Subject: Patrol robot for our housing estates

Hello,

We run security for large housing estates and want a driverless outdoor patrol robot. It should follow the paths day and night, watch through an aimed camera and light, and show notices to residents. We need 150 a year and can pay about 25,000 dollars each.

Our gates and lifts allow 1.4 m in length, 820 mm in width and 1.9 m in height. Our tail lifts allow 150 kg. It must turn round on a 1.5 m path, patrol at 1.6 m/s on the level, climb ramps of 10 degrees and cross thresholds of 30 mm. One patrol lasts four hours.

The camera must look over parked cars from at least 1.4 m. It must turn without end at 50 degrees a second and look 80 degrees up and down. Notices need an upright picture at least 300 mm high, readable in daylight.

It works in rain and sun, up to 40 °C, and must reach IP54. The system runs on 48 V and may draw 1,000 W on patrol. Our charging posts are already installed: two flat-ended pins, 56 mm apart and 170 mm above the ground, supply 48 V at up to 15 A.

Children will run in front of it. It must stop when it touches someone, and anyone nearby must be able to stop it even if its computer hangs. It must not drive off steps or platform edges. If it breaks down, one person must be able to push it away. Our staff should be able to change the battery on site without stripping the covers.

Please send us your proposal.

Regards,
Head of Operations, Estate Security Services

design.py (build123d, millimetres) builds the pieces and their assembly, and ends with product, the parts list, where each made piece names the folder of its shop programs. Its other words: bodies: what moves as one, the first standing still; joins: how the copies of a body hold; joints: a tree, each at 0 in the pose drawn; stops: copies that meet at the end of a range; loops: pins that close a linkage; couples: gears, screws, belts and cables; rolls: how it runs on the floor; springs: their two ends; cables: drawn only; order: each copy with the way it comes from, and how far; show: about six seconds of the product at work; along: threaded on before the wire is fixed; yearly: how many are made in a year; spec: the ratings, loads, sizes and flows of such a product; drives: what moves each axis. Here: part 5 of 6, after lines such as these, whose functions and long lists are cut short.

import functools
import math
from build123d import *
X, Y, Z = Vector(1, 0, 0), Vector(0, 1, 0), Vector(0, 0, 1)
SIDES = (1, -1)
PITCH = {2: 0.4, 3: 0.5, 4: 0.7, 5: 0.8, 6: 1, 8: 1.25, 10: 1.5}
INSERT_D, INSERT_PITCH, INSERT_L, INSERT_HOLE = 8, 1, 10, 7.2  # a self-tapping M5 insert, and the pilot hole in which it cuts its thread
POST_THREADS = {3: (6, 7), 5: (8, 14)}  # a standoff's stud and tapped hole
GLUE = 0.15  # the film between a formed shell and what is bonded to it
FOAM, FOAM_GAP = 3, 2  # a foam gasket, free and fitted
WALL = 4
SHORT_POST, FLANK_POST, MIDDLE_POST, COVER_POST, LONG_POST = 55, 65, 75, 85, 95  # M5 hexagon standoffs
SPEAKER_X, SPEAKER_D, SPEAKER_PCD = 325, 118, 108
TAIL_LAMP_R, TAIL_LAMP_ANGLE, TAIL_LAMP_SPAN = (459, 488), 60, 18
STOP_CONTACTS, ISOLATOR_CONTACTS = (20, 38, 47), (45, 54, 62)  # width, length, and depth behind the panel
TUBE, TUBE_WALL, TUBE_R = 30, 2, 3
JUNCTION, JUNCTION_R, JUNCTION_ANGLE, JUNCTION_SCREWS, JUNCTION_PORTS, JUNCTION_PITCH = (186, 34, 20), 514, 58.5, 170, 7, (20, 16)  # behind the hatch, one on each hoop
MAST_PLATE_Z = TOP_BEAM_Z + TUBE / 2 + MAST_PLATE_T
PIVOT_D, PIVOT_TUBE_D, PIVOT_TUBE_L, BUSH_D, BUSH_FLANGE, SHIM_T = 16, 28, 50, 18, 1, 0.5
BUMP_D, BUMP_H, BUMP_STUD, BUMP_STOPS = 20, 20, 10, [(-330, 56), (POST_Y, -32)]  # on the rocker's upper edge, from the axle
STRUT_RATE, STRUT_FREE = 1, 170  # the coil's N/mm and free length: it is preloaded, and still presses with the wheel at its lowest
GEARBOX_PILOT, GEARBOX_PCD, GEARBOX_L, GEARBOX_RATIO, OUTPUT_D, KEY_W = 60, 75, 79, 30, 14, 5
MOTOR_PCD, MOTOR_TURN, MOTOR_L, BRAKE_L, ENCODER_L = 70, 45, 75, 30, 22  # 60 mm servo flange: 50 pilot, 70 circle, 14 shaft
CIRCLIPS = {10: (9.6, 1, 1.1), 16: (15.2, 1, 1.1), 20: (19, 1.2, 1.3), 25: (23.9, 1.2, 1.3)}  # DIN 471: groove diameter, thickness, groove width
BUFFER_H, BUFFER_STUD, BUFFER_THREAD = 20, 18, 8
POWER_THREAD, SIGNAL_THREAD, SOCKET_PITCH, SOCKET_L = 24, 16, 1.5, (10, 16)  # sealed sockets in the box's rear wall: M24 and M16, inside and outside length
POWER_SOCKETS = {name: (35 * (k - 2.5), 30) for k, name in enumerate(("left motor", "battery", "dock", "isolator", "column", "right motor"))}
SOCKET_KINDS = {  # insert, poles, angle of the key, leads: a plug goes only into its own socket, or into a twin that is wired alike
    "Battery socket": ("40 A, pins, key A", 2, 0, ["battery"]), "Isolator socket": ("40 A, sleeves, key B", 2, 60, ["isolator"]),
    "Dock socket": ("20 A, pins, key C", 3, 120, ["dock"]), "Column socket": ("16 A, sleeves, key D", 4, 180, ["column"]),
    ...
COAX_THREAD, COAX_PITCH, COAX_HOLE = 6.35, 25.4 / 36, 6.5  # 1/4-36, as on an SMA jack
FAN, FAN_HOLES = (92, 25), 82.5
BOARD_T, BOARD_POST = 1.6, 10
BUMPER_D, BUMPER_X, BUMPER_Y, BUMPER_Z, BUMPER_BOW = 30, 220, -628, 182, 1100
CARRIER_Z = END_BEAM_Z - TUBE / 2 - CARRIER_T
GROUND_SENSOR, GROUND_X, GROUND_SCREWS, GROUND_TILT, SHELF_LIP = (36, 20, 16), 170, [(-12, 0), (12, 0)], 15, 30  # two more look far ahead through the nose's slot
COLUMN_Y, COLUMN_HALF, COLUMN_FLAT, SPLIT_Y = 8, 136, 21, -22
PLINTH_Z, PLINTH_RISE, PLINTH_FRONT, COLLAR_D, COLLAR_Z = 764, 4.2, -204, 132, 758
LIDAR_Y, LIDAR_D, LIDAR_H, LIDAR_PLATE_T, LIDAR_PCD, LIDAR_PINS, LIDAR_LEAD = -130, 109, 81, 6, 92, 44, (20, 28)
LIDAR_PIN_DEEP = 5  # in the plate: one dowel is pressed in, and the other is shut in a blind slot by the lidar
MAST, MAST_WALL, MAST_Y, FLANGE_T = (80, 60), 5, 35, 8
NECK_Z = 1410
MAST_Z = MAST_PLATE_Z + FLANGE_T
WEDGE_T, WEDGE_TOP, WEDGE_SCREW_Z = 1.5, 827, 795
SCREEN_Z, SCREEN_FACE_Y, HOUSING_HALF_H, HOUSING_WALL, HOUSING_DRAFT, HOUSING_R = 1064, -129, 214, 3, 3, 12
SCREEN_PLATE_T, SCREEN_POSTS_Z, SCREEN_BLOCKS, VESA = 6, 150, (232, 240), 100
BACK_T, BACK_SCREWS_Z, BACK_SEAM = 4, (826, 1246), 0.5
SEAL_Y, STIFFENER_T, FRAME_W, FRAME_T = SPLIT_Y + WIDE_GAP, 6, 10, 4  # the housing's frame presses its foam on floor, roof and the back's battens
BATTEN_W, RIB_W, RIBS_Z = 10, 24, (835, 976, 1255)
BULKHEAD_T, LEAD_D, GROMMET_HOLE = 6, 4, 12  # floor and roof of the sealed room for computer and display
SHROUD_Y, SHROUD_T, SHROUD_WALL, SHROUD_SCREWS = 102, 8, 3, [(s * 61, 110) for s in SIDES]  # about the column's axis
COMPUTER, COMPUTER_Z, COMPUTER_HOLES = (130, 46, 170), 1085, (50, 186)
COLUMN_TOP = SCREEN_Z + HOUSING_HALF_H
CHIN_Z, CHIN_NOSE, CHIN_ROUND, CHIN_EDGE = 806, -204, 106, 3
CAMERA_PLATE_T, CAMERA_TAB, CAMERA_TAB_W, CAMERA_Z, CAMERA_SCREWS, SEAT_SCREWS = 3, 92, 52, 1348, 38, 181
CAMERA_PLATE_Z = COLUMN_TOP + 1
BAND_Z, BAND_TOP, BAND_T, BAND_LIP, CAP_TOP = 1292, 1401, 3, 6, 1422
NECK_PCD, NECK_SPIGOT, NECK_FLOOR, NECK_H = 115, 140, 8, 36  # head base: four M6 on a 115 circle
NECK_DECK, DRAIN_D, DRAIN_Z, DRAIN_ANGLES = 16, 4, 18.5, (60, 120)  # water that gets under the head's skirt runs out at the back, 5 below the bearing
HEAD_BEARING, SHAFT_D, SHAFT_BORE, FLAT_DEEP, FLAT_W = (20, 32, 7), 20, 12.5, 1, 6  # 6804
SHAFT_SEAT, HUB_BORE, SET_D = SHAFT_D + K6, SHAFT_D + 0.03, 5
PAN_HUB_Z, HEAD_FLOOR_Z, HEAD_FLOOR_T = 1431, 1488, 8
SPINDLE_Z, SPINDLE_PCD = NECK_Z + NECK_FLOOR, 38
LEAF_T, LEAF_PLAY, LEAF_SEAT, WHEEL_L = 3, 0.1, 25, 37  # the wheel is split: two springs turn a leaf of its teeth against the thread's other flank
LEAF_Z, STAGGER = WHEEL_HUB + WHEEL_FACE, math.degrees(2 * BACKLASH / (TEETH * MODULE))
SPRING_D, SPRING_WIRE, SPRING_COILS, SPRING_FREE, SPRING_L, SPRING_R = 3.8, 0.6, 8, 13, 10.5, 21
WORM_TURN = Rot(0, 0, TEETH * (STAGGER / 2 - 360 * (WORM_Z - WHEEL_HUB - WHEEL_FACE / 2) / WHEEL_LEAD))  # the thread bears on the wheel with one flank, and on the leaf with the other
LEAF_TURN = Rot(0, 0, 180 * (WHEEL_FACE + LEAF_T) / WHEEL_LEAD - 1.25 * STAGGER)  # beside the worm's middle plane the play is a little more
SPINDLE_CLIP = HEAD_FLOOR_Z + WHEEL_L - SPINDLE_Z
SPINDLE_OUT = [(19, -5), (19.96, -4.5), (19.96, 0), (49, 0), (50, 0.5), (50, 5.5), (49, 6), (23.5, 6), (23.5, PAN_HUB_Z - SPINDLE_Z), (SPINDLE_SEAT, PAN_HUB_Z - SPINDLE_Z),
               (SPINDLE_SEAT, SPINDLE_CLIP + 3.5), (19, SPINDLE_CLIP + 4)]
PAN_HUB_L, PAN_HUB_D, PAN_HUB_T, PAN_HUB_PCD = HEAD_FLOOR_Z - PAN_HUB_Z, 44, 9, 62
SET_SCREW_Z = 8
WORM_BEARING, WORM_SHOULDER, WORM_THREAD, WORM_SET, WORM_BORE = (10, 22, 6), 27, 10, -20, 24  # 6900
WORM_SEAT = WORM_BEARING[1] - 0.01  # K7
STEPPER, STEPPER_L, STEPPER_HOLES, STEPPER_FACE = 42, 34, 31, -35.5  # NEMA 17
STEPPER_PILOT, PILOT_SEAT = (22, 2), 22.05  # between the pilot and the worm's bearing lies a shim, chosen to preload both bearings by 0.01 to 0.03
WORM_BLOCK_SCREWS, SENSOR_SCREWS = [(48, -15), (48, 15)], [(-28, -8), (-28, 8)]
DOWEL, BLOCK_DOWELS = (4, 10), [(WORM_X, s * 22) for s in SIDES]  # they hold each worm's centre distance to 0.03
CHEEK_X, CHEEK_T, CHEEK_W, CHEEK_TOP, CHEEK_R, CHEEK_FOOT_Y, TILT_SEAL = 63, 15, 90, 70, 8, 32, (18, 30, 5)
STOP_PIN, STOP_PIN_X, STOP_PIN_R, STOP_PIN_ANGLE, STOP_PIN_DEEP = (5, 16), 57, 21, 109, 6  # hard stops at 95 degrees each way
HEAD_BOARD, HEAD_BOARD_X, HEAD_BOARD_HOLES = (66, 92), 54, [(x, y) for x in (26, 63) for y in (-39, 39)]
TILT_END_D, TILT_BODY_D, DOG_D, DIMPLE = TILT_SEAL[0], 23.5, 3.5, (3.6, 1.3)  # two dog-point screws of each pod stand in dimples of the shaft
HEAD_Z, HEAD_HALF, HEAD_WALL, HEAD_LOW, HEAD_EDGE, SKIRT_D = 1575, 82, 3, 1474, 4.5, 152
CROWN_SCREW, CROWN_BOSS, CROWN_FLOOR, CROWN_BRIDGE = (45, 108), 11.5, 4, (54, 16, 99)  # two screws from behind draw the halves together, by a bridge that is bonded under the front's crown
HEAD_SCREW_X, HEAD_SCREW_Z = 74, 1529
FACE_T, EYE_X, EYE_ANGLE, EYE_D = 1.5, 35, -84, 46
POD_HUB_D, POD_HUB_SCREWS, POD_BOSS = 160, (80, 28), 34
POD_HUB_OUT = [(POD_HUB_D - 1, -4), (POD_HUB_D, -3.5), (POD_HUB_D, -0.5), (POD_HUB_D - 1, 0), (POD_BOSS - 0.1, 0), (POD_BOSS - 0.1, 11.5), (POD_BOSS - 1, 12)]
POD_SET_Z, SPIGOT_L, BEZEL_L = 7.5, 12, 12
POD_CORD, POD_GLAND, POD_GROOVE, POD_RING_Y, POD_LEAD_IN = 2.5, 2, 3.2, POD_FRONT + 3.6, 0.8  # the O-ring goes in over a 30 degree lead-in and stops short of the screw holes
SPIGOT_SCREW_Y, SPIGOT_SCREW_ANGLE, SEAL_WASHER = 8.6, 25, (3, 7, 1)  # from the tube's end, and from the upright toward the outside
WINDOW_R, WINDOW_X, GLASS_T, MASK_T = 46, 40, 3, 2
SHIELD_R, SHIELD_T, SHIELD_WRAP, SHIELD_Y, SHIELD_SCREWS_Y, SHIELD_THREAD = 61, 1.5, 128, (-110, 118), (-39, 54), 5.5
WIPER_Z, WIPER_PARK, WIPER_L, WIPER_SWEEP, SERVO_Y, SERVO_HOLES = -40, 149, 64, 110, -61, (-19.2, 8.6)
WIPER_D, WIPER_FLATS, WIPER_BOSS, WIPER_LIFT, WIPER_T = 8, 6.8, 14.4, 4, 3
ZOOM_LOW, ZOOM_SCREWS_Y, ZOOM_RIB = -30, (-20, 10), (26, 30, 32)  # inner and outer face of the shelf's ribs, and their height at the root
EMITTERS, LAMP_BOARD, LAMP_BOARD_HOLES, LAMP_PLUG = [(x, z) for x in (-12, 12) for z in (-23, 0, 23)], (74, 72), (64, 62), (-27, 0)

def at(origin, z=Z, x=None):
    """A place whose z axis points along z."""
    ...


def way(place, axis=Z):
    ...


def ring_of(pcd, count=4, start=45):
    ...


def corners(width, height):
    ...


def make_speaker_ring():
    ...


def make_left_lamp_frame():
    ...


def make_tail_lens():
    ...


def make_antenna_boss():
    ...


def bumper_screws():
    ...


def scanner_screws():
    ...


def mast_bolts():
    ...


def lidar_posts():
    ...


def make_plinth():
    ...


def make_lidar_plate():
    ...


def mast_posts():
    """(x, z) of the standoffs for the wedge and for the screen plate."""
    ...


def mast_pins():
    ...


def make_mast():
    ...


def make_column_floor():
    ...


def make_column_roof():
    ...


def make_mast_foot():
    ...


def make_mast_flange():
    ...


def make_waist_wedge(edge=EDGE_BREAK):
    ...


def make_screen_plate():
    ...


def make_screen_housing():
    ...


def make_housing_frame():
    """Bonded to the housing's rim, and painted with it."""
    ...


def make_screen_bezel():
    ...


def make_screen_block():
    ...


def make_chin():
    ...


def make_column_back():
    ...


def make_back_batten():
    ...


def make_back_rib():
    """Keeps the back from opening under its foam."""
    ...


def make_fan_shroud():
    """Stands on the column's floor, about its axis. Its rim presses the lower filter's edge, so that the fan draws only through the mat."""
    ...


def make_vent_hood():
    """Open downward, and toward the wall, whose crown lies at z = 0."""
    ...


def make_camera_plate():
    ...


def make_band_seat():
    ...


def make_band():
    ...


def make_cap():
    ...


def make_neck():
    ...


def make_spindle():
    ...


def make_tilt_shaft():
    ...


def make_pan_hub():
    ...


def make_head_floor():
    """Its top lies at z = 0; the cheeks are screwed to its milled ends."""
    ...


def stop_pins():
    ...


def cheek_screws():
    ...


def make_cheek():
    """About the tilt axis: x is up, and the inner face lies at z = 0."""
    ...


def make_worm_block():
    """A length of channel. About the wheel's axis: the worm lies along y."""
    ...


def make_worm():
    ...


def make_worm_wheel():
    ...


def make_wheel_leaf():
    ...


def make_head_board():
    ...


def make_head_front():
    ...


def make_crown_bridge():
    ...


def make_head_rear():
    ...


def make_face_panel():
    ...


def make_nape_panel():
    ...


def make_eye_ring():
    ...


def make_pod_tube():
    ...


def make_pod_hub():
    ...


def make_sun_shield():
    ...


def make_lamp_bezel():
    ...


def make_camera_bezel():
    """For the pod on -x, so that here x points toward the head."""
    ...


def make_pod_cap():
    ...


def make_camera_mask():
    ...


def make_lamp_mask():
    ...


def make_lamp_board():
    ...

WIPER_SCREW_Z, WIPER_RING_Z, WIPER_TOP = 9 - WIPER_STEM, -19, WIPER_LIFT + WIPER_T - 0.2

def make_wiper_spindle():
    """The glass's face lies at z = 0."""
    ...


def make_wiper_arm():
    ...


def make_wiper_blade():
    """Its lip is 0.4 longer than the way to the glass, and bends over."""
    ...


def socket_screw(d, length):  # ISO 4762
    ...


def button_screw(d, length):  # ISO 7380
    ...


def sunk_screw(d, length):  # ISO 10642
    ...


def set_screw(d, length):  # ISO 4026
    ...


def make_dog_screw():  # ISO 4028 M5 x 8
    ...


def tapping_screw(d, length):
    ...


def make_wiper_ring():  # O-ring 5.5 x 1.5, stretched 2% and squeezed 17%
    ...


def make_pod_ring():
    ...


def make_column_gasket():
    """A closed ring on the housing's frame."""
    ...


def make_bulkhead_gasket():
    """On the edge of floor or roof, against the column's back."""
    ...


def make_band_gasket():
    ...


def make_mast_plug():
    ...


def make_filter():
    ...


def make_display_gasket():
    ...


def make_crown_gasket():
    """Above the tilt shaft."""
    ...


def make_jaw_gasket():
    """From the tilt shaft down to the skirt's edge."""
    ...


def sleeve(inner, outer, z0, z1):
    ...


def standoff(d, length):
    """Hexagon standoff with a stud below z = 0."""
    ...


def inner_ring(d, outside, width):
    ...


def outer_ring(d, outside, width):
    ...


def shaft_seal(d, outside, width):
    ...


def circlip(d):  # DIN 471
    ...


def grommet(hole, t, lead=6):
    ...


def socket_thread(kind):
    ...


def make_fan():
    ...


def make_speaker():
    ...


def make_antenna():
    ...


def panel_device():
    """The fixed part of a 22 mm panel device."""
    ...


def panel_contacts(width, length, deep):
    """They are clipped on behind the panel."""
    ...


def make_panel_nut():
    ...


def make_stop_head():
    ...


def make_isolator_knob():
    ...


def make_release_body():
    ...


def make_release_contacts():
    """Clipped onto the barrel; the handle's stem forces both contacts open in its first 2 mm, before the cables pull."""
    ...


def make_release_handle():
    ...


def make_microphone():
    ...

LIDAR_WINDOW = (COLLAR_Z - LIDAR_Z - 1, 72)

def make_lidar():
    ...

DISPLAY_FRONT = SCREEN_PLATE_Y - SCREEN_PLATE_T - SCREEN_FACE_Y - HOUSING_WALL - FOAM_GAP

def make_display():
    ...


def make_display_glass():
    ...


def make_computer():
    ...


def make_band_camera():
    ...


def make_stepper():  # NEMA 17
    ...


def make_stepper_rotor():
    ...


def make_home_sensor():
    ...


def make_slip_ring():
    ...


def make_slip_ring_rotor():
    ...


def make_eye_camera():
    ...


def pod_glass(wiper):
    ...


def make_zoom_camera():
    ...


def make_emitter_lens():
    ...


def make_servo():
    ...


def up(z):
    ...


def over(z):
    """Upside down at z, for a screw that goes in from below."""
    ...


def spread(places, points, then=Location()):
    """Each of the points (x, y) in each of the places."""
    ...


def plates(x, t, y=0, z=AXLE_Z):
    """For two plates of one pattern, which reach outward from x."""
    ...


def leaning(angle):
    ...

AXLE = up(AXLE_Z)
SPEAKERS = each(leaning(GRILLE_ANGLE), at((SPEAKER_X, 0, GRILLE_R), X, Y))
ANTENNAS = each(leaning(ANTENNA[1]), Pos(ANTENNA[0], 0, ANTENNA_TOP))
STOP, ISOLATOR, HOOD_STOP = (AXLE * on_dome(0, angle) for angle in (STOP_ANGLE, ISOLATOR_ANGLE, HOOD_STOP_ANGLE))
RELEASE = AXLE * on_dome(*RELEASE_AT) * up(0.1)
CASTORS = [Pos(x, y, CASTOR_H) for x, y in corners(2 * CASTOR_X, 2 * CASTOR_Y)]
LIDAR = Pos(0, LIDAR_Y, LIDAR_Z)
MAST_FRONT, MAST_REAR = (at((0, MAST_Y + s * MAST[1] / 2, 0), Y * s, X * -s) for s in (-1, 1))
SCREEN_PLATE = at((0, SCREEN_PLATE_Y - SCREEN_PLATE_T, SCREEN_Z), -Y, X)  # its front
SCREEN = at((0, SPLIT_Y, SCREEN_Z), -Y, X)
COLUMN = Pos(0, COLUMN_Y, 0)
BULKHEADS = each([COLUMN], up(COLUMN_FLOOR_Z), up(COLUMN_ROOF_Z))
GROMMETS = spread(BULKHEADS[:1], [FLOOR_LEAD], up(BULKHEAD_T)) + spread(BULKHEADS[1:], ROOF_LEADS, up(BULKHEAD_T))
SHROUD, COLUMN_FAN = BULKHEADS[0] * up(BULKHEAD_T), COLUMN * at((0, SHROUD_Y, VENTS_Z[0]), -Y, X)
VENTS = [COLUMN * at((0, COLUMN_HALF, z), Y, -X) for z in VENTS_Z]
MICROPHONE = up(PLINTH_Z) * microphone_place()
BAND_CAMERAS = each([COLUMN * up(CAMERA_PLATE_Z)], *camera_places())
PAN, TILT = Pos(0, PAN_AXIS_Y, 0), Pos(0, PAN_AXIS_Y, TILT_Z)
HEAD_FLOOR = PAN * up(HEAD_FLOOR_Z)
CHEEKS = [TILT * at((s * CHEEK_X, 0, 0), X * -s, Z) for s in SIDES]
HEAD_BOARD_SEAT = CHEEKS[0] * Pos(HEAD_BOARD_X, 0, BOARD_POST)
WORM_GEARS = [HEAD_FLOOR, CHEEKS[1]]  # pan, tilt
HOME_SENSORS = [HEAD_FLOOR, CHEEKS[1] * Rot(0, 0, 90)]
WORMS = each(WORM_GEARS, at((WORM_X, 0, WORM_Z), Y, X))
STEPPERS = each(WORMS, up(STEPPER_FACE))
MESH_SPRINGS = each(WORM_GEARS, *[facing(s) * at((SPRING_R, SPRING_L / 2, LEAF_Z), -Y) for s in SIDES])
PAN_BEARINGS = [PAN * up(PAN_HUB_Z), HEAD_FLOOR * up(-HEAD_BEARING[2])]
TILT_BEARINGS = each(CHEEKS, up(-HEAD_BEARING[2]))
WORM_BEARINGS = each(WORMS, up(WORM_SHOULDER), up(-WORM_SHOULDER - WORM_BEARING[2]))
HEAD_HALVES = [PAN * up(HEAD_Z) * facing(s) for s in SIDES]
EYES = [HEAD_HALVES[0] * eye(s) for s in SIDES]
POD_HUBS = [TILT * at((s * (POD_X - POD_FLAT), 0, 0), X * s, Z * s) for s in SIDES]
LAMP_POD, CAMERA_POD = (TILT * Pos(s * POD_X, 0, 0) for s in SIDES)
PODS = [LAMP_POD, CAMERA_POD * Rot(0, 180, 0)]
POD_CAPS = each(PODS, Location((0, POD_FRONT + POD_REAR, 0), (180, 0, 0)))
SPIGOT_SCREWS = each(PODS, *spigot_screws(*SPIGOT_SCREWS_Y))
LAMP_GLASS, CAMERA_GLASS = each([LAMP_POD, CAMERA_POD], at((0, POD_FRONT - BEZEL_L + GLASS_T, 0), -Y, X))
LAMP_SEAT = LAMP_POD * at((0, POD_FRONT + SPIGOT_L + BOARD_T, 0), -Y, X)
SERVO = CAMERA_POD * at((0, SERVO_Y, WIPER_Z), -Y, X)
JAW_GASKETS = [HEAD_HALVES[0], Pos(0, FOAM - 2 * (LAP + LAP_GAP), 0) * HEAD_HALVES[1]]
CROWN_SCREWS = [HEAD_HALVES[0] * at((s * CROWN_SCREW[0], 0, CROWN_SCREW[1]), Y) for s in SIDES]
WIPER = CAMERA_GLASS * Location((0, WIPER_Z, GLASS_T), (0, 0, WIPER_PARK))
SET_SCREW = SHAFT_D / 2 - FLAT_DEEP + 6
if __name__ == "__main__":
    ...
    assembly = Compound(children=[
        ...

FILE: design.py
        AXLE * make_left_lamp_frame(),  # Left lamp frame-1
        *[place * make_tail_lens() for place in leaning(TAIL_LAMP_ANGLE)],  # Tail lens
        *[place * make_speaker_ring() for place in SPEAKERS],  # Speaker ring
        *[place * make_speaker() for place in SPEAKERS],  # Speaker
        *[place * tapping_screw(3.5, 13) for place in spread(SPEAKERS, ring_of(SPEAKER_PCD), over(-3))],  # Speaker screw
        *[place * make_antenna_boss() for place in ANTENNAS],  # Antenna boss
        *[place * make_antenna() for place in ANTENNAS],  # Antenna
        *[place * panel_device() for place in (STOP, HOOD_STOP)],  # Stop body
        *[place * make_stop_head() for place in (STOP, HOOD_STOP)],  # Stop head
        ISOLATOR * panel_device(),  # Isolator body-1
        ISOLATOR * make_isolator_knob(),  # Isolator knob-1
        RELEASE * make_release_body(),  # Release body-1
        RELEASE * make_release_handle(),  # Release handle-1
        *[place * up(-WALL - 0.2) * make_panel_nut() for place in (STOP, ISOLATOR, RELEASE, HOOD_STOP)],  # Panel nut
        *[place * panel_contacts(*STOP_CONTACTS) for place in (STOP, HOOD_STOP)],  # Stop contacts
        ISOLATOR * panel_contacts(*ISOLATOR_CONTACTS),  # Isolator contacts-1
        RELEASE * make_release_contacts(),  # Release contacts-1
        # waist
        AXLE * make_plinth(),  # Plinth-1
        *[Pos(x, LIDAR_Y + y, MAST_PLATE_Z) * standoff(5, MIDDLE_POST) for x, y in lidar_posts()],  # Lidar post
        LIDAR * up(-LIDAR_PLATE_T) * make_lidar_plate(),  # Lidar plate-1
        *[place * sunk_screw(5, 16) for place in spread([LIDAR], lidar_posts())],  # Lidar plate screw
        *[LIDAR * Pos(s * LIDAR_PINS, 0, -LIDAR_PIN_DEEP) * sleeve(0, DOWEL[0], 0, DOWEL[1]) for s in SIDES],  # Lidar dowel
        LIDAR * make_lidar(),  # Lidar-1
        LIDAR * sleeve(LIDAR_D - 8, LIDAR_D, *LIDAR_WINDOW),  # Lidar window-1
        LIDAR * over(-LIDAR_PLATE_T) * socket_screw(6.35, 12.7),  # Lidar screw-1
        up(PLINTH_Z) * make_waist_wedge(),  # Waist wedge-1
        *[place * standoff(5, MIDDLE_POST) for place in spread([MAST_FRONT], mast_posts()[0])],  # Wedge post
        *[place * button_screw(5, 10) for place in spread([MAST_FRONT], mast_posts()[0], up(MIDDLE_POST + WEDGE_T))],  # Wedge screw
        MICROPHONE * make_microphone(),  # Microphone-1
        # column
        Pos(0, MAST_Y, MAST_Z) * make_mast(),  # Mast-1
        Pos(0, MAST_Y, MAST_PLATE_Z) * make_mast_foot(),  # Mast foot-1
        PAN * up(NECK_Z - FLANGE_T) * make_mast_flange(),  # Mast flange-1
        *[Pos(0, MAST_Y, MAST_Z) * place * up(-5) * sleeve(0, 4, 0, 10) for place in mast_pins()],  # Mast pin
        *[Pos(x, MAST_Y + y, MAST_Z) * socket_screw(8, 16) for x, y in mast_bolts()],  # Mast bolt
        Pos(0, MAST_Y, MAST_PLATE_Z) * make_mast_plug(),  # Mast plug-1
        BULKHEADS[0] * make_column_floor(),  # Column floor-1
        BULKHEADS[1] * make_column_roof(),  # Column roof-1
        *[place * make_bulkhead_gasket() for place in BULKHEADS],  # Bulkhead gasket
        *[place * grommet(GROMMET_HOLE, BULKHEAD_T, LEAD_D) for place in GROMMETS],  # Column grommet
        *[place * standoff(5, LONG_POST) for place in spread([MAST_FRONT], mast_posts()[1])],  # Screen post
        SCREEN_PLATE * up(-SCREEN_PLATE_T) * make_screen_plate(),  # Screen plate-1
        *[place * button_screw(5, 12) for place in spread([MAST_FRONT], mast_posts()[1], up(LONG_POST + SCREEN_PLATE_T))],  # Screen plate screw
        SCREEN_PLATE * make_display(),  # Display-1
        SCREEN_PLATE * make_display_glass(),  # Display glass-1
        SCREEN_PLATE * up(DISPLAY_FRONT) * make_display_gasket(),  # Display gasket-1
        *[place * socket_screw(4, 12) for place in spread([SCREEN_PLATE], corners(VESA, VESA), over(-SCREEN_PLATE_T))],  # Display screw
        SCREEN * make_screen_housing(),  # Screen housing-1
        SCREEN * make_housing_frame(),  # Housing frame-1
        SCREEN * make_column_gasket(),  # Column gasket-1
        SCREEN * up(SPLIT_Y - SCREEN_FACE_Y + GLUE) * make_screen_bezel(),  # Screen bezel-1
        *[place * make_screen_block() for place in spread([SCREEN_PLATE], corners(*SCREEN_BLOCKS))],  # Screen block
        *[place * sleeve(5, INSERT_D, -INSERT_L, 0) for place in spread([SCREEN_PLATE], corners(*SCREEN_BLOCKS), over(0))],  # Screen insert
        *[place * button_screw(5, 12) for place in spread([SCREEN_PLATE], corners(*SCREEN_BLOCKS), over(-SCREEN_PLATE_T))],  # Housing screw
        up(CHIN_Z) * make_chin(),  # Chin-1
        MAST_REAR * Pos(0, COMPUTER_Z, 0) * make_computer(),  # Computer-1
        *[place * socket_screw(4, 8) for place in spread([MAST_REAR * Pos(0, COMPUTER_Z, 2)], corners(*COMPUTER_HOLES))],  # Computer screw
        SHROUD * make_fan_shroud(),  # Fan shroud-1
        *[place * socket_screw(4, 12) for place in spread([SHROUD], SHROUD_SCREWS, up(BULKHEAD_T))],  # Shroud screw
        COLUMN_FAN * make_fan(),  # Column fan-1
        *[place * tapping_screw(4.2, 32) for place in spread([COLUMN_FAN], corners(FAN_HOLES, FAN_HOLES), up(FAN[1]))],  # Column fan screw
        COLUMN * up(PLINTH_Z) * make_column_back(),  # Column back-1
        *[place * make_back_batten() for place in plates(COLUMN_HALF - BACK_T - STIFFENER_T, STIFFENER_T, SEAL_Y, SCREEN_Z)],  # Back batten
        *[COLUMN * up(z) * make_back_rib() for z in RIBS_Z],  # Back rib
        *[place * make_vent_hood() for place in VENTS],  # Vent hood
        *[place * make_filter() for place in VENTS],  # Vent filter
        *[MAST_REAR * Pos(0, z, 0) * standoff(5, MIDDLE_POST) for z in BACK_SCREWS_Z],  # Back post
        *[MAST_REAR * Pos(0, z, MIDDLE_POST + BACK_T) * button_screw(5, 12) for z in BACK_SCREWS_Z],  # Back screw
        # camera band
        COLUMN * up(CAMERA_PLATE_Z) * make_camera_plate(),  # Camera plate-1
        *[place * make_band_camera() for place in BAND_CAMERAS],  # Band camera
        *[place * Pos(s * CAMERA_SCREWS / 2, 0, 3) * socket_screw(3, 6) for place in BAND_CAMERAS for s in SIDES],  # Band camera screw
        COLUMN * up(COLUMN_TOP) * make_band_seat(),  # Band seat-1
        *[COLUMN * Pos(x, y, CAMERA_PLATE_Z + CAMERA_PLATE_T + 4) * socket_screw(3, 8) for x, y in corners(SEAT_SCREWS, SEAT_SCREWS)],  # Seat screw
        COLUMN * up(BAND_Z + FOAM_GAP) * make_band(),  # Band-1
        *[COLUMN * place * make_band_gasket() for place in (up(BAND_Z), over(BAND_TOP))],  # Band gasket
        COLUMN * up(BAND_TOP) * make_cap(),  # Cap-1
        # pan
        PAN * up(NECK_Z) * make_neck(),  # Neck-1
        PAN * up(CAP_TOP) * sleeve(NECK_SPIGOT + 1, NECK_SPIGOT + 14, 0, FOAM),  # Neck gasket-1
        *[place * socket_screw(6, 25) for place in spread([PAN], ring_of(NECK_PCD, start=0), up(NECK_Z + NECK_DECK))],  # Neck screw
        PAN * up(SPINDLE_Z) * make_spindle(),  # Spindle-1
        *[place * socket_screw(4, 12) for place in spread([PAN], ring_of(SPINDLE_PCD), up(SPINDLE_Z + 6))],  # Spindle screw
        PAN * up(SPINDLE_Z + SPINDLE_CLIP) * circlip(SHAFT_D),  # Spindle circlip-1
        PAN * up(SPINDLE_Z + SPINDLE_OUT[-1][1]) * make_slip_ring(),  # Slip ring-1
        PAN * up(SPINDLE_Z + SPINDLE_OUT[-1][1]) * make_slip_ring_rotor(),  # Slip ring rotor-1
        PAN * up(PAN_HUB_Z) * make_pan_hub(),  # Pan hub-1
        *[place * socket_screw(4, 16) for place in spread([HEAD_FLOOR], ring_of(PAN_HUB_PCD), over(-HEAD_FLOOR_T - PAN_HUB_T))],  # Pan hub screw
        *[place * outer_ring(*HEAD_BEARING) for place in PAN_BEARINGS + TILT_BEARINGS],  # Head outer ring
        *[place * inner_ring(*HEAD_BEARING) for place in PAN_BEARINGS + TILT_BEARINGS],  # Head inner ring
        HEAD_FLOOR * make_head_floor(),  # Head floor-1
        *[place * make_cheek() for place in CHEEKS],  # Cheek
        *[place * sunk_screw(4, 25) for place in spread(CHEEKS, cheek_screws(), over(-CHEEK_T))],  # Cheek screw
        *[place * over(-CHEEK_T) * sleeve(TILT_SEAL[1] + 1, 37, 0, 1.2) for place in CHEEKS],  # Cheek gasket
        # worm gears of pan and tilt
        *[place * make_worm_wheel() for place in WORM_GEARS],  # Worm wheel
        *[place * LEAF_TURN * make_wheel_leaf() for place in WORM_GEARS],  # Wheel leaf
        *[place * sleeve(SPRING_D - 2 * SPRING_WIRE, SPRING_D, 0, SPRING_L) for place in MESH_SPRINGS],  # Mesh spring
        *[place * up(LEAF_Z + LEAF_T + LEAF_PLAY) * circlip(LEAF_SEAT) for place in WORM_GEARS],  # Leaf circlip
        *[place * at((0, SET_SCREW, SET_SCREW_Z), Y) * set_screw(SET_D, 6) for place in WORM_GEARS],  # Wheel set screw
        *[place * at((-16, 0, SET_SCREW_Z), X) * sleeve(0, 6, 0, 3) for place in WORM_GEARS],  # Home magnet
        *[place * make_home_sensor() for place in HOME_SENSORS],  # Home sensor
        *[place * socket_screw(3, 8) for place in spread(HOME_SENSORS, SENSOR_SCREWS, up(3))],  # Sensor screw
        *[place * make_worm_block() for place in WORM_GEARS],  # Worm block
        *[place * sleeve(0, DOWEL[0], 0, DOWEL[1]) for place in spread(WORM_GEARS, BLOCK_DOWELS, up(-6))],  # Block dowel
        *[place * socket_screw(4, 16) for place in spread([HEAD_FLOOR], WORM_BLOCK_SCREWS, over(-HEAD_FLOOR_T))],  # Pan block screw
        *[place * sunk_screw(4, 20) for place in spread(CHEEKS[1:], WORM_BLOCK_SCREWS, over(-CHEEK_T))],  # Tilt block screw
        *[place * WORM_TURN * make_worm() for place in WORMS],  # Worm
        *[place * WORM_TURN * at((-6, 0, WORM_SET), -X) * set_screw(3, 4) for place in WORMS],  # Worm set screw
        *[place * outer_ring(*WORM_BEARING) for place in WORM_BEARINGS],  # Worm outer ring
        *[place * inner_ring(*WORM_BEARING) for place in WORM_BEARINGS],  # Worm inner ring
        *[place * sleeve(16, WORM_SEAT - 0.1, STEPPER_PILOT[1], STEPPER_PILOT[1] + SHIM_T) for place in STEPPERS],  # Worm shim
        *[place * make_stepper() for place in STEPPERS],  # Stepper
        *[place * WORM_TURN * make_stepper_rotor() for place in STEPPERS],  # Stepper rotor
        *[place * socket_screw(3, 12) for place in spread(WORMS, corners(STEPPER_HOLES, STEPPER_HOLES), up(-WORM_SHOULDER))],  # Stepper screw
        # tilt
        TILT * at((0, 0, 0), X, Z) * make_tilt_shaft(),  # Tilt shaft-1
        TILT * at((STOP_PIN_X, 0, -SHAFT_BORE / 2 - 1), -Z) * sleeve(0, STOP_PIN[0], 0, STOP_PIN[1]),  # Shaft pin-1
        *[place * sleeve(0, STOP_PIN[0], 0, STOP_PIN[1]) for place in spread(CHEEKS[:1], stop_pins(), up(-STOP_PIN_DEEP))],  # Stop pin
        *[place * over(TILT_SEAL[2] - CHEEK_T) * shaft_seal(*TILT_SEAL) for place in CHEEKS],  # Tilt seal
        *[place * standoff(3, BOARD_POST) for place in spread(CHEEKS[:1], HEAD_BOARD_HOLES)],  # Head board post
        HEAD_BOARD_SEAT * make_head_board(),  # Head board-1
        *[place * socket_screw(3, 6) for place in spread(CHEEKS[:1], HEAD_BOARD_HOLES, up(BOARD_POST + BOARD_T))],  # Head board screw
        # head shells
        HEAD_HALVES[0] * make_head_front(),  # Head front-1
        HEAD_HALVES[0] * make_crown_bridge(),  # Crown bridge-1
        HEAD_HALVES[1] * make_head_rear(),  # Head rear-1
        HEAD_HALVES[0] * make_crown_gasket(),  # Crown gasket-1
        *[place * make_jaw_gasket() for place in JAW_GASKETS],  # Jaw gasket
        *[place * up(CROWN_FLOOR) * sleeve(*SEAL_WASHER[:2], 0, SEAL_WASHER[2]) for place in CROWN_SCREWS],  # Crown washer
        *[place * up(CROWN_FLOOR + 0.8 * SEAL_WASHER[2]) * tapping_screw(2.9, 16) for place in CROWN_SCREWS],  # Crown screw
        *[half * at((s * HEAD_SCREW_X, -CHEEK_W / 2 - 4, HEAD_SCREW_Z - HEAD_Z), -Y) * socket_screw(3, 12) for half in HEAD_HALVES for s in SIDES],  # Head screw
        HEAD_HALVES[0] * make_face_panel(),  # Face panel-1
        HEAD_HALVES[1] * make_nape_panel(),  # Nape panel-1
        *[place * make_eye_ring() for place in EYES],  # Eye ring
        *[place * sleeve(0, EYE_D - 5.2, -2, 0) for place in EYES],  # Eye glass
        *[place * up(-9) * make_eye_camera() for place in EYES],  # Eye camera
        # pods
        *[place * make_pod_hub() for place in POD_HUBS],  # Pod hub
        *[place * at((0, s * (TILT_END_D / 2 - DIMPLE[1] + 8), POD_SET_Z), Y * s) * make_dog_screw() for place in POD_HUBS for s in SIDES],  # Pod set screw
        *[place * sunk_screw(4, 10) for place in spread(POD_HUBS, corners(*POD_HUB_SCREWS[::-1]), over(POD_HUB_OUT[0][1]))],  # Pod hub screw
        *[place * make_pod_tube() for place in PODS],  # Pod tube
        *[place * make_pod_cap() for place in POD_CAPS],  # Pod cap
        *[place * at((0, POD_RING_Y, 0), -Y, X) * make_pod_ring() for place in POD_CAPS + PODS],  # Pod ring
        *[place * sleeve(*SEAL_WASHER[:2], 0, SEAL_WASHER[2]) for place in SPIGOT_SCREWS],  # Spigot washer
        *[place * up(0.8 * SEAL_WASHER[2]) * tapping_screw(2.9, 9.5) for place in SPIGOT_SCREWS],  # Spigot screw
        *[place * make_sun_shield() for place in PODS],  # Sun shield
        *[place * at((SHIELD_R + SHIELD_T, y, 0), X) * button_screw(3, 6) for place in PODS for y in SHIELD_SCREWS_Y],  # Shield screw
        LAMP_POD * make_lamp_bezel(),  # Lamp bezel-1
        LAMP_GLASS * pod_glass(False),  # Lamp glass-1
        LAMP_GLASS * up(-MASK_T) * make_lamp_mask(),  # Lamp mask-1
        *[place * make_emitter_lens() for place in spread([LAMP_GLASS], EMITTERS)],  # Emitter lens
        LAMP_SEAT * make_lamp_board(),  # Lamp board-1
        *[place * tapping_screw(2.9, 9.5) for place in spread([LAMP_SEAT], corners(*LAMP_BOARD_HOLES), over(0))],  # Lamp board screw
        CAMERA_POD * make_camera_bezel(),  # Camera bezel-1
        CAMERA_GLASS * pod_glass(True),  # Camera glass-1
        CAMERA_GLASS * up(-MASK_T) * make_camera_mask(),  # Camera mask-1
        CAMERA_POD * make_zoom_camera(),  # Zoom camera-1
        *[CAMERA_POD * Pos(0, y, 0) * over(ZOOM_LOW - 3) * socket_screw(3, 8) for y in ZOOM_SCREWS_Y],  # Zoom screw
        SERVO * make_servo(),  # Wiper servo-1
        SERVO * sleeve(2, 4.8, 3, 14),  # Servo output-1
        *[SERVO * Pos(x, 0, 0) * over(0) * tapping_screw(2.2, 9.5) for x in SERVO_HOLES],  # Servo screw
        WIPER * make_wiper_spindle(),  # Wiper spindle-1
        WIPER * up(WIPER_RING_Z) * make_wiper_ring(),  # Wiper ring-1
        WIPER * up(WIPER_LIFT) * make_wiper_arm(),  # Wiper arm-1
        WIPER * up(WIPER_LIFT + WIPER_T) * button_screw(5, 12),  # Wiper arm screw-1
        WIPER * up(WIPER_SCREW_Z) * socket_screw(2, 10),  # Wiper screw-1
        WIPER * make_wiper_blade(),  # Wiper blade-1
    ])


# ================================================================ the product
def kit(listing, k=0):
    """The copies of the k-th such set: kit("Rim, 4 Wheel screw", 1) gives Rim-2 and Wheel screw-5 to -8."""
    copies = []
    for item in listing.split(", "):
        count, name = item.split(" ", 1) if item[0].isdigit() else (1, item)
        copies += [f"{name}-{k * int(count) + n + 1}" for n in range(int(count))]
    return copies


def made(material, finish, listing):
    return {name: {"folder": name.lower().replace(" ", "_"), "material": material, "finish": finish} for name in listing.split(", ")}


def standard(name, listing, **more):
    return {piece: {"bought": name, **more} for piece in listing.split(", ")}


def unit(name, material, finish, grams, threads=()):
    return {"bought": name, "material": material, "finish": finish, "grams": grams, **({"threads": list(threads)} if threads else {})}


def thread(d, start, along, length, male=False, pitch=None):
    return {"male": male, "d": d, "pitch": pitch or PITCH[d], "from": list(start), "to": list(Vector(start) + along * length)}


def threads(d, points, z, along, depth):
    return [thread(d, (x, y, z), along, depth) for x, y in points]

def hexagon_post(d, length, grams):
    stud, deep = POST_THREADS[d]
    return unit(f"male-female hexagon standoff M{d} x {length} + {stud}, zinc-plated steel", STEEL, ZINC, grams, [thread(d, (0, 0, 0), -Z, stud, True), thread(d, (0, 0, length), -Z, deep)])


def joined(how, first, second, sets=1):
    """Each copy of the first listing to each of the second, in so many sets."""
    return [[a, b, how] for k in range(sets) for a in kit(first, k) for b in kit(second, k)]


def hinge(name, on, moves, place, span=None, **more):
    return {"name": name, "type": "hinge", "on": on, "moves": moves, "at": list(place.position), "axis": list(way(place)), **({"range": list(span)} if span else {}), **more}


def put(listing, start=None, travel=0, k=0, **more):
    return {"put": [listing] if listing[0] == "@" else kit(listing, k), **({"from": list(start), "travel": travel} if travel else {}), **more}


def singly(name, places, travel, first=0, sense=1):
    """One step a copy, each along the z of its place."""
    return [put(name, way(place) * sense, travel, first + k) for k, place in enumerate(places)]


def group(name, start, travel, *steps, **more):
    return [{"group": name, "steps": list(steps)}, put("@" + name, start, travel, **more)]


STEEL, ALUMINIUM, SHEET_ALUMINIUM, STAINLESS = "mild steel S235", "aluminium 6061-T6", "aluminium 5052-H32", "stainless steel 304"
ZINC, WHITE, BLACK, GREY, FRAME_PAINT = "zinc steel", "white paint", "black paint", "#3a3b3e paint", "dark grey paint"
HANDS = ("right", "left")
CASTOR = "outdoor swivel castor with sealed races, rubber wheel 160, 135 kg, holes 105 x 80"
GEARBOX = "planetary gearbox 60, two stages, 30:1, 40 N m, 64 peak, 80 in an emergency stop"
STRUT = f"sealed coil-over oil damper with forks, stroke 64, 2 N s/mm, coil spring {STRUT_RATE} N/mm, {STRUT_FREE} mm free, lock-out valve 12 V 3 W that holds 1500 N"
MOTOR = "brushless servo motor 60, 48 V 400 W 3000 rpm, with encoder and spring brake 24 V 2 N m with cable release"
STEPPER_MOTOR = "stepper motor NEMA 17, 34 long, 12 V 1.3 A, 0.26 N m, shaft with a flat"
STOP_BUTTON = "sealed emergency stop button for a 22 mm hole, latching, two NC contacts"
ISOLATOR_SWITCH = "sealed rotary isolator switch for a 22 mm hole, 60 V 40 A"
RELEASE_UNIT = "sealed pull-and-lock handle with key for a 22 mm hole, two Bowden cables, 20 mm stroke, two positive-opening NC contacts"
SLIP_RING = "capsule slip ring 12.4 mm, 12 ways, 2 A and Ethernet, with loose crimped leads"
WIPER_SERVO = "micro servo 5 V with metal gears, 0.18 N m"
SONAR = "ultrasonic range sensor 12 V, sealed, for a 22 mm hole"
LIDAR_UNIT = "16-line lidar 109 mm, 12 V 12 W"
DISPLAY = "high-brightness monitor 15.6 inch, 12 V 25 W, with bonded glass"
CHARGE_UNIT = "docking block with two sprung contacts, 60 V 15 A"
PANEL_THREAD = [thread(22, (0, 0, -0.5), -Z, 12.5, True, 1.5)]

# Screws without a locknut are set with medium threadlocker, which also seals those in the pods and in the electronics box.
# The band's seam and the pod hubs' flanges are closed with sealant, which isn't drawn
# The circuit boards are lacquered once they are soldered, with plugs and LEDs masked.
# The base's shells only shed the rain: what gets through their seams falls on the closed electronics box and on sealed units, and runs out below.
PIECES = {
    **made(STEEL, FRAME_PAINT, "Cross beam, Pivot beam, Frame rail, Frame post, Keel, Castor pad, Hoop, Mast plate, Pivot clevis, Strut lug, Drop bracket, Battery cradle, Hatch lug, Pivot tube"),
    **made("structural steel S355", FRAME_PAINT, "Rocker"),
    **made("steel C45", "blackened steel", "Hub shaft, Hub spacer, Worm"),
    **made(STAINLESS, STAINLESS, "Pivot pin, Spindle, Tilt shaft"),
    **made("phosphor bronze", "phosphor bronze", "Worm wheel, Wheel leaf"),
    **made("spring steel", "steel", "Mesh spring"),
    **made(ALUMINIUM, "aluminium", "Bearing housing, Lidar plate, Mast, Mast foot, Mast flange, Pan hub, Head floor, Cheek, Worm block, Wiper arm"),
    **made("acetal (POM)", "black plastic", "Wiper spindle"),
    **made(ALUMINIUM, WHITE, "Neck, Pod hub"),
    **made("aluminium 6063-T6", WHITE, "Pod tube"),
    **made(SHEET_ALUMINIUM, "aluminium", "Battery strap, Box runner, Electronics tray, Box side, Box lug, Electronics lid, Screen plate, Camera plate, Column floor, Column roof"),
    **made(SHEET_ALUMINIUM, BLACK, "Belly pan, Scanner shelf, Bumper carrier, Waist wedge"),
    **made(SHEET_ALUMINIUM, WHITE, "Sun shield"),
    **made("ABS", WHITE, "Hood, Deck, Rear cover, Shoulder, Screen housing, Housing frame, Column back"),
    **made("ABS", "black plastic", "Back batten, Back rib, Bumper cap"),
    **made("ABS", BLACK, "Nose panel, Tail panel, Right flank, Left flank"),
    **made("ABS", GREY, "Wheel cover"),
    **made("ASA", WHITE, "Plinth, Chin, Band seat, Cap, Head front, Head rear, Pod cap, Vent hood"),
    **made("ASA", "black plastic", "Shell block, Screen block, Speaker ring, Scanner guard, Slot sill, Fan shroud, Crown bridge"),
    **made("PA12", "black plastic", "Right lamp frame, Left lamp frame"),
    **made("resin", "#a59a62 plastic", "Right lamp lens, Left lamp lens"),
    **made("resin", "#a02a24 plastic", "Tail lens"),
    **made("PA12", WHITE, "Antenna boss, Eye ring, Lamp bezel, Camera bezel"),
    **made("PA12", BLACK, "Face panel, Nape panel"),
    **made("acrylic", "black plastic", "Screen bezel, Lamp mask, Camera mask"),
    **made("acrylic", "black translucent plastic", "Band"),
    **made("FR4", "green plastic", "Chassis board, Head board, Lamp board"),
    **standard("ISO4762 M2x10", "Wiper screw"),
    **standard("ISO4762 M3x6", "Chassis screw, Band camera screw, Head board screw"),
    **standard("ISO4762 M3x8", "Scanner screw, Drop screw, Ground sensor screw, Sensor screw, Zoom screw, Seat screw"),
    **standard("ISO4762 M3x12", "Stepper screw, Head screw"),
    **standard("ISO4762 M4x6", "Module screw"),
    **standard("ISO4762 M4x8", "Computer screw, Lid screw"),
    **standard("ISO4762 M4x12", "Spindle screw, Display screw, Shroud screw"),
    **standard("ISO4762 M4x16", "Motor screw, Pan hub screw, Pan block screw"),
    **standard("ISO4762 M5x30", "Gearbox screw"),
    **standard("ISO4762 M6x8", "Box pin"),
    **standard("ISO4762 M6x12", "Shelf bolt, Box screw"),
    **standard("ISO4762 M6x16", "Battery screw, Pan bolt, Carrier bolt, Tail bolt"),
    **standard("ISO4762 M6x25", "Neck screw"),
    **standard("ISO4762 M8x14", "Wheel screw"),
    **standard("ISO4762 M8x16", "Mast bolt"),
    **standard("ISO4762 M10x14", "Castor screw"),
    **standard("ISO7380 M3x6", "Shield screw"),
    **standard("ISO7380 M4x12", "Bumper screw"),
    **standard("ISO7380 M5x10", "Block screw, Hatch screw, Clip screw, Junction screw"),
    **standard("ISO7380 M5x10", "Wedge screw", finish="blackened steel"),
    **standard("ISO7380 M5x12", "Screen plate screw, Housing screw, Back screw, Wiper arm screw"),
    **standard("ISO10642 M4x10", "Pod hub screw"),
    **standard("ISO10642 M4x25", "Cheek screw"),
    **standard("ISO10642 M6x12", "Runner screw"),
    **standard("ISO10642 M4x20", "Tilt block screw"),
    **standard("ISO10642 M5x16", "Lidar plate screw, Shoulder screw"),
    **standard("ISO7380 M5x12", "Flank screw, Cover screw", finish="blackened steel"),
    **standard("ISO4026 M3x4", "Worm set screw"),
    **standard("ISO4026 M5x6", "Wheel set screw"),
    **standard("TAPPING 2.2x9.5", "Servo screw"),
    **standard("TAPPING 2.9x9.5", "Spigot screw, Lamp board screw"),
    **standard("TAPPING 2.9x13", "Bumper cap screw"),
    **standard("TAPPING 2.9x16", "Crown screw"),
    **standard("TAPPING 3.5x13", "Speaker screw"),
    **standard("TAPPING 4.2x16", "Guard screw"),
    **standard("TAPPING 4.2x32", "Column fan screw"),
    **standard("ISO4032 M5", "Post nut, Clip nut"),
    **standard("ISO2338 4x10", "Lidar dowel, Mast pin, Block dowel"),
    **standard("ISO2338 5x16", "Shaft pin, Stop pin"),
    **standard("MAGNET 6x3", "Home magnet"),
    **standard("BEARING 6205", "Hub outer ring, Hub inner ring"),
    **standard("BEARING 6804", "Head outer ring, Head inner ring"),
    **standard("BEARING 6900", "Worm outer ring, Worm inner ring"),
    **{piece: {**unit(f"shaft circlip DIN 471 {d} x {CIRCLIPS[d][1]}, groove {CIRCLIPS[d][0]} x {CIRCLIPS[d][2]}", "spring steel", "blackened steel", grams), "flexible": True}
       for piece, d, grams in (("Strut circlip", 10, 0.3), ("Pivot circlip", 16, 0.7), ("Spindle circlip", 20, 1.3), ("Hub circlip", 25, 1.9), ("Leaf circlip", 25, 1.9))},
    "Shoulder post": hexagon_post(5, SHORT_POST, 23),
    "Flank post": hexagon_post(5, FLANK_POST, 27),
    **dict.fromkeys(("Lidar post", "Wedge post", "Back post"), hexagon_post(5, MIDDLE_POST, 32)),
    "Cover post": hexagon_post(5, COVER_POST, 36),
    "Screen post": hexagon_post(5, LONG_POST, 40),
    **dict.fromkeys(("Chassis post", "Head board post"), hexagon_post(3, BOARD_POST, 2)),
    **dict.fromkeys(("Block insert", "Screen insert"), unit("self-tapping threaded insert for plastics M5, 8 x 1 outside, 10 long, for a 7.1 to 7.3 hole", "brass C360", "brass", 2.2,
                                                            [thread(INSERT_D, (0, 0, 0), -Z, INSERT_L, True, -INSERT_PITCH), thread(5, (0, 0, 0), -Z, INSERT_L)])),
    "Beam nut": unit("round coupling nut M6 x 30, 10 across, bare steel", STEEL, FRAME_PAINT, 12, [thread(6, (0, 0, 0), Z, TUBE)]),
    "Loom clip": unit("rubber-lined loop clamp for an 18 mm bundle and an M5 screw", ZINC, ZINC, 9),
    "Pod ring": unit("O-ring 96 x 2.5, EPDM", "rubber EPDM", "black rubber", 1.8),
    "Wiper ring": unit("O-ring 5.5 x 1.5, EPDM", "rubber EPDM", "black rubber", 0.1),
    "Battery pad": unit("self-adhesive closed-cell foam strip 30 x 6", "foam", "black rubber", 7),
    "Display gasket": unit("self-adhesive closed-cell foam strip 5 x 3", "foam", "black rubber", 2),
    "Neck gasket": unit("closed-cell foam ring 141 x 154 x 3", "foam", "black rubber", 1.2),
    "Lid gasket": unit("self-adhesive closed-cell foam strip 5 x 3", "foam", "black rubber", 3),
    "Cheek gasket": unit("self-adhesive closed-cell foam ring 31 x 37 x 1.2", "foam", "black rubber", 0.1),
    "Vent filter": unit("filter mat G3, 108 x 108 x 8, with an adhesive rim", "foam", "grey rubber", 3),
    **dict.fromkeys(("Spigot washer", "Crown washer"), unit("sealing washer 3 x 7 x 1, EPDM", "rubber EPDM", "black rubber", 0.04)),
    "Lid spacer": unit("spacer 4.3 x 9 x 2", "PA6", "black plastic", 0.1),
    "Pivot shim": unit("shim ring DIN 988 16 x 22 x 0.5", STAINLESS, STAINLESS, 0.7),
    "Worm shim": unit("shim ring DIN 988 16 x 22 x 0.5", STAINLESS, STAINLESS, 0.7),
    "Pod set screw": unit("dog-point set screw ISO 4028 M5 x 8", STAINLESS, STAINLESS, 0.7, [thread(SET_D, (0, 0, 0), -Z, 6.2, True)]),
    **dict.fromkeys(("Crown gasket", "Jaw gasket"), unit("self-adhesive closed-cell foam strip 2 x 3", "foam", "black rubber", 0.2)),
    "Column gasket": unit("self-adhesive closed-cell foam strip 5 x 5", "foam", "black rubber", 4),
    "Bulkhead gasket": unit("self-adhesive closed-cell foam strip 6 x 5", "foam", "black rubber", 1.8),
    "Band gasket": unit("self-adhesive closed-cell foam strip 3 x 3", "foam", "black rubber", 1),
    "Mast plug": unit("closed-cell foam block 60 x 40 x 8, slit for the leads and bedded in sealant", "foam", "black rubber", 2.3),
    "Lidar screw": unit("socket cap screw 1/4-20 x 1/2", STAINLESS, STAINLESS, 5, [thread(6.35, (0, 0, 0), -Z, 12.7, True, 1.27)]),
    "Castor plate": unit(CASTOR, ZINC, ZINC, 723),
    "Castor fork": unit(CASTOR, ZINC, "blackened steel", 912),
    "Castor wheel": unit(CASTOR, "rubber", "black rubber", 667),
    "Pivot bush": unit("flanged plain bush 16 x 18 x 17, flange 24, plastic", "acetal (POM)", "grey plastic", 2),
    "Bump stop": unit("rubber bump stop 20 x 20, one stud M6 x 10", "rubber", "black rubber", 14, [thread(6, (0, 0, 0), -Z, BUMP_STUD, True)]),
    "Strut body": unit(STRUT, "aluminium", BLACK, 330),
    "Strut rod": unit(STRUT, STEEL, "chrome", 190),
    "Strut spring": unit(STRUT, "spring steel", BLACK, 130),
    "Strut pin": unit("headed pin 10 x 24 with a circlip groove, for a DIN 71752 fork, greased", STAINLESS, STAINLESS, 17),
    "Hub seal": unit("rotary shaft seal 30 x 52 x 7, type A, nbr", "rubber NBR", "black rubber", 14),
    "Tilt seal": unit("rotary shaft seal 18 x 30 x 5, type A, nbr", "rubber NBR", "black rubber", 3),
    "Gearbox case": unit(GEARBOX, STEEL, "aluminium", 620, threads(4, ring_of(MOTOR_PCD, start=45 + MOTOR_TURN), -GEARBOX_L, Z, 10)),
    "Gearbox output": unit(GEARBOX, STEEL, "steel", 480),
    "Gearbox sun": unit(GEARBOX, STEEL, "steel", 100),
    "Key": unit("parallel key DIN 6885 B 5 x 5 x 25", "steel C45", "steel", 5),
    "Motor stator": unit(MOTOR, "aluminium", BLACK, 950),
    "Motor rotor": unit(MOTOR, STEEL, "steel", 400),
    "Motor brake": unit(MOTOR, STEEL, BLACK, 450),
    "Motor encoder": unit(MOTOR, "PA6", "black plastic", 80),
    "Rim": unit("wheel 3.00-8, foam-filled, on a steel rim with four holes on 64", STEEL, BLACK, 1500),
    "Tyre": unit("wheel 3.00-8, foam-filled, on a steel rim with four holes on 64", "rubber", "black rubber", 3000),
    "Battery": unit("sealed lithium iron phosphate battery 48 V 30 Ah, 15 cells, with 60 A fuse, protection board, thermistor and a gauge on CAN", "ABS", "#27508a plastic", 16000),
    "Buffer": unit("rubber buffer mount 25 x 20 M6, one stud 18 mm and one tapped hole", "rubber", "black rubber", 28,
                   [thread(6, (0, 0, 0), -Z, BUFFER_STUD, True), thread(6, (0, 0, BUFFER_H), -Z, BUFFER_THREAD)]),
    **{kind: unit(f"sealed panel socket IP67, {poles} poles, {insert}, mounting thread M{socket_thread(kind)} x 1.5", "brass C360", "chrome", 45 if leads[0] in POWER_SOCKETS else 18,
                  [thread(socket_thread(kind), (0, 0, 0), -Z, SOCKET_L[0], True, SOCKET_PITCH)]) for kind, (insert, poles, _, leads) in SOCKET_KINDS.items()},
    **{piece: unit(f"sealed coaxial bulkhead adapter 50 ohm, {jack} jack outside and SMA jack inside, IP67", "brass C360", "brass", 7, [thread(COAX_THREAD, (0, 0, 0), -Z, SOCKET_L[0], True, COAX_PITCH)])
       for piece, jack in (("LTE socket", "SMA"), ("GNSS socket", "SMC"))},
    "Coax nut": unit("nut 1/4-36 for an SMA bulkhead", "brass C360", "brass", 0.4, [thread(COAX_THREAD, (0, 0, 0), Z, 2, pitch=COAX_PITCH)]),
    "Junction box": unit("passive distribution box with fourteen M8 sockets and a trunk lead, IP67", "PA6", "black plastic", 140, threads(5, [(s * JUNCTION_SCREWS / 2, 0) for s in SIDES], 0, Z, 9)),
    "Servo driver": unit("servo driver 48 V, 15 A and 30 A peak, CAN, with a 24 V logic supply input, brake output, two safe-torque-off and two forward limit inputs", "aluminium", BLACK, 320),
    "Contactor": unit("DC contactor 48 V 100 A, coil 12 V, with a mirror contact", "PA6", "black plastic", 220),
    "Precharge relay": unit("precharge relay 48 V with a 47 ohm resistor, coil 12 V", "aluminium", BLACK, 70),
    "Brake chopper": unit("shunt regulator 58 V with its resistor, 500 W peak", "aluminium", "aluminium", 280),
    "Fuse block": unit("fuse block 58 V with six separate ways: 40, 20, 20, 15, 7.5 and 3 A blade fuses", "PA6", "black plastic", 160),
    "Fuse block 12 V": unit("fuse block 32 V: 10, 7.5 and 3 A blade fuses", "PA6", "black plastic", 90),
    "Converter 24 V": unit("DC converter 48 V to 24 V 6 A", "aluminium", "aluminium", 300),
    "Converter 12 V": unit("DC converter 48 V to 12 V 20 A", "aluminium", "aluminium", 300),
    "Amplifier": unit("audio amplifier 24 V 2 x 20 W", "aluminium", BLACK, 200),
    "Router": unit("mobile router 12 V 6 W with powered Ethernet ports and a two-antenna satellite receiver, four SMA jacks", "aluminium", BLACK, 350),
    "Battery charger": unit("buck-boost charger, input 40 to 56 V and at most 11 A, output 54 V 9 A, lets no current back to its input", "aluminium", BLACK, 300),
    "Column fan": unit("sealed fan 92 x 25, 12 V 5 W, 35 l/s free, 90 Pa shut", "PBT-GF30", "black plastic", 120),
    "Column grommet": unit("split rubber grommet for a 12 mm hole in 6 mm plate and a 4 mm lead", "rubber EPDM", "black rubber", 1.2),
    "Shelf grommet": unit("split rubber grommet for a 20 mm hole", "rubber EPDM", "black rubber", 2),
    "Scanner": unit("2D laser scanner 12 V 3 W", "PC", "black plastic", 130, threads(3, [(x, 0) for x, _ in scanner_screws()], 0, Z, 7)),
    "Bumper": unit("safety switch edge 30 mm on an aluminium rail, 2 NC", "rubber EPDM", "black rubber", 420, threads(4, bumper_screws(), CARRIER_Z - BUMPER_Z, -Z, 7)),
    "Drop sensor": unit("infrared distance sensor 12 V", "ABS", "black plastic", 15),
    "Ground sensor": unit("sealed time-of-flight sensor for daylight, eight beams in a fan of 28 degrees, 4 m, 12 V 1 W, RS-485", "ABS", "black plastic", 20, threads(3, GROUND_SCREWS, 0, Z, 7)),
    "Charge block": unit(CHARGE_UNIT, "PA6", "black plastic", 420),
    "Charge contact": unit(CHARGE_UNIT, "copper", "copper", 23),
    "White sonar": unit(SONAR, "ABS", "white plastic", 25),
    "Black sonar": unit(SONAR, "ABS", "black plastic", 25),
    "Corner lamp": unit("sealed LED lamp 18 mm, white, 12 V 1.5 W", "PC", "white plastic", 8),
    "Tail lamp": unit("sealed LED lamp 18 mm, red, 12 V 1 W", "PC", "red plastic", 8),
    "Speaker": unit("weatherproof speaker 4 inch, 8 ohm 20 W", STEEL, BLACK, 420),
    "Antenna": unit("self-adhesive puck antenna with two 50 ohm leads: LTE with an SMA plug, GNSS with an SMC plug", "ABS", "black plastic", 25),
    "Stop body": unit(STOP_BUTTON, "PA6", "yellow plastic", 14, PANEL_THREAD),
    "Stop contacts": unit(STOP_BUTTON, "PA6", "grey plastic", 28),
    "Stop head": unit(STOP_BUTTON, "PA6", "red plastic", 14),
    "Isolator body": unit(ISOLATOR_SWITCH, "PA6", "black plastic", 14, PANEL_THREAD),
    "Isolator contacts": unit(ISOLATOR_SWITCH, "PA6", "grey plastic", 130),
    "Isolator knob": unit(ISOLATOR_SWITCH, "PA6", "black plastic", 10),
    "Release body": unit(RELEASE_UNIT, "PA6", "black plastic", 40, PANEL_THREAD),
    "Release handle": unit(RELEASE_UNIT, "PA6", "black plastic", 25),
    "Release contacts": unit(RELEASE_UNIT, "PA6", "grey plastic", 28),
    "Microphone": unit("sealed electret microphone for a 10 mm hole", "ABS", "black plastic", 3),
    "Panel nut": unit("fixing nut M22 x 1.5", "PA6", "grey plastic", 4, [thread(22, (0, 0, 0), -Z, 6, pitch=1.5)]),
    "Lidar": unit(LIDAR_UNIT, "aluminium", "aluminium", 820, [thread(6.35, (0, 0, 0), Z, 9, pitch=1.27)]),
    "Lidar window": unit(LIDAR_UNIT, "PC", "#0d2c55 plastic", 50),
    "Display": unit(DISPLAY, "aluminium", BLACK, 1900, threads(4, corners(VESA, VESA), 0, Z, 8)),
    "Display glass": unit(DISPLAY, "glass", "#d9d5c8 plastic", 600),
    "Computer": unit("fanless navigation and video computer 12 V 45 W", "aluminium", BLACK, 1700),
    "Band camera": unit("sealed wide-angle night camera 12 V 2 W", "aluminium", BLACK, 45),
    "Slip ring": unit(SLIP_RING, "PA6", "black plastic", 8),
    "Slip ring rotor": unit(SLIP_RING, "PA6", "black plastic", 3),
    "Home sensor": unit("Hall switch 5 V in a flanged case", "PA6", "black plastic", 4),
    "Stepper": unit(STEPPER_MOTOR, STEEL, BLACK, 180, threads(3, corners(STEPPER_HOLES, STEPPER_HOLES), 0, -Z, 4.5)),
    "Stepper rotor": unit(STEPPER_MOTOR, STEEL, "steel", 40),
    "Eye glass": unit("dark filter glass 41 x 2", "glass", "#101216 plastic", 6),
    "Eye camera": unit("board camera 5 V 1 W", "ABS", "black plastic", 15),
    "Lamp glass": unit("window glass 3 mm, cut to shape", "glass", "clear", 45),
    "Camera glass": unit("window glass 3 mm, cut to shape, with a notch", "glass", "clear", 44),
    "Emitter lens": unit("LED collimator lens 20 mm in a holder, 20 high", "acrylic", "#c9c4cf plastic", 3),
    "Zoom camera": unit("30 x zoom block camera 12 V 5 W", "aluminium", BLACK, 300, threads(3, [(0, y) for y in ZOOM_SCREWS_Y], ZOOM_LOW, Z, 6)),
    "Wiper servo": unit(WIPER_SERVO, "ABS", "black plastic", 12),
    "Servo output": unit(WIPER_SERVO, "brass C360", "brass", 1, [thread(2, (0, 0, 14), -Z, 8)]),
    "Wiper blade": unit("wiper rubber 4 x 4", "rubber EPDM", "black rubber", 0.5),
}

BODIES = {"frame": []}
for k, hand in enumerate(HANDS):
    BODIES[f"{hand} arm"] = kit("Rocker, Pivot tube, 2 Pivot bush, 2 Bump stop, Bearing housing, 2 Hub outer ring, Hub seal, Gearbox case, 4 Gearbox screw, "
                                "Motor stator, Motor brake, Motor encoder, 4 Motor screw", k) + kit("Castor pad, Castor plate, 4 Castor screw", 2 * k + 1)
    BODIES[f"{hand} wheel"] = kit("Hub shaft, 2 Hub inner ring, Hub spacer, Hub circlip, Gearbox output, Key, Rim, Tyre, 4 Wheel screw", k)
    BODIES[f"{hand} rotor"] = kit("Motor rotor, Gearbox sun", k)
    BODIES[f"{hand} strut"] = kit("Strut body, Strut spring", k) + kit("Strut pin, Strut circlip", 2 * k)
    BODIES[f"{hand} strut rod"] = kit("Strut rod", k) + kit("Strut pin, Strut circlip", 2 * k + 1)
for k in range(len(CASTORS)):
    BODIES[f"castor fork {k + 1}"], BODIES[f"castor wheel {k + 1}"] = kit("Castor fork", k), kit("Castor wheel", k)
for k, axis in enumerate(("pan", "tilt")):
    BODIES[f"{axis} worm"] = kit("Worm, Worm set screw, 2 Worm inner ring, Stepper rotor", k)
BODIES["head"] = kit("Pan hub, 4 Pan hub screw, 4 Head outer ring, Head floor, 2 Cheek, 4 Cheek screw, 2 Cheek gasket, 2 Stop pin, 2 Worm shim, 2 Home sensor, 4 Sensor screw, 2 Worm block, 4 Block dowel, 2 Pan block screw, "
                     "2 Tilt block screw, 4 Worm outer ring, 2 Stepper, 8 Stepper screw, 2 Tilt seal, Slip ring rotor, 4 Head board post, Head board, 4 Head board screw, "
                     "Head front, Head rear, Crown bridge, Crown gasket, 2 Jaw gasket, 2 Crown washer, 2 Crown screw, 4 Head screw, Face panel, Nape panel, 2 Eye ring, 2 Eye glass, 2 Eye camera")
BODIES["pods"] = kit("2 Head inner ring, Worm wheel, Wheel leaf, 2 Mesh spring, Leaf circlip, Wheel set screw, Home magnet", 1) + kit(
    "Tilt shaft, Shaft pin, 2 Pod hub, 4 Pod set screw, 8 Pod hub screw, 2 Pod tube, 2 Pod cap, 4 Pod ring, 8 Spigot washer, 8 Spigot screw, 2 Sun shield, 4 Shield screw, Lamp bezel, Lamp glass, "
    "Lamp mask, 6 Emitter lens, Lamp board, 4 Lamp board screw, Camera bezel, Camera glass, Camera mask, Zoom camera, 2 Zoom screw, Wiper servo, 2 Servo screw")
BODIES["wiper"] = kit("Servo output, Wiper spindle, Wiper ring, Wiper screw, Wiper arm, Wiper arm screw, Wiper blade")
BODIES["stop head"], BODIES["isolator knob"], BODIES["release handle"] = kit("Stop head"), kit("Isolator knob"), kit("Release handle")
BODIES["hood stop head"] = kit("Stop head", 1)

JOINS = [
    *joined("weld", "8 Cross beam", "2 Hoop"), *joined("weld", "2 Frame rail", "Pivot beam"), *joined("weld", "2 Frame post", "Frame rail", 2),
    *[[piece, beam, "weld"] for piece in kit("2 Frame rail, Battery cradle") for beam in ("Pivot beam-2", "Cross beam-2")],
    *[[post, f"Cross beam-{beam - k % 2}", "weld"] for k, post in enumerate(kit("4 Frame post")) for beam in (6, 8)],
    *[[pad, holder, "weld"] for pad, holder in zip(kit("4 Castor pad"), ("Cross beam-2", "Rocker-1", "Cross beam-2", "Rocker-2"))],
    ["Mast plate-1", "Cross beam-7", "weld"], ["Mast plate-1", "Cross beam-8", "weld"], *joined("weld", "2 Pivot clevis", "Pivot beam"),
    *[[nut, beam, "weld"] for k, beam in enumerate(kit("8 Cross beam, 2 Pivot beam")) for nut in kit("2 Beam nut", k)], *[[lug, f"Hoop-{1 + k % 2}", "weld"] for k, lug in enumerate(kit("4 Hatch lug"))],
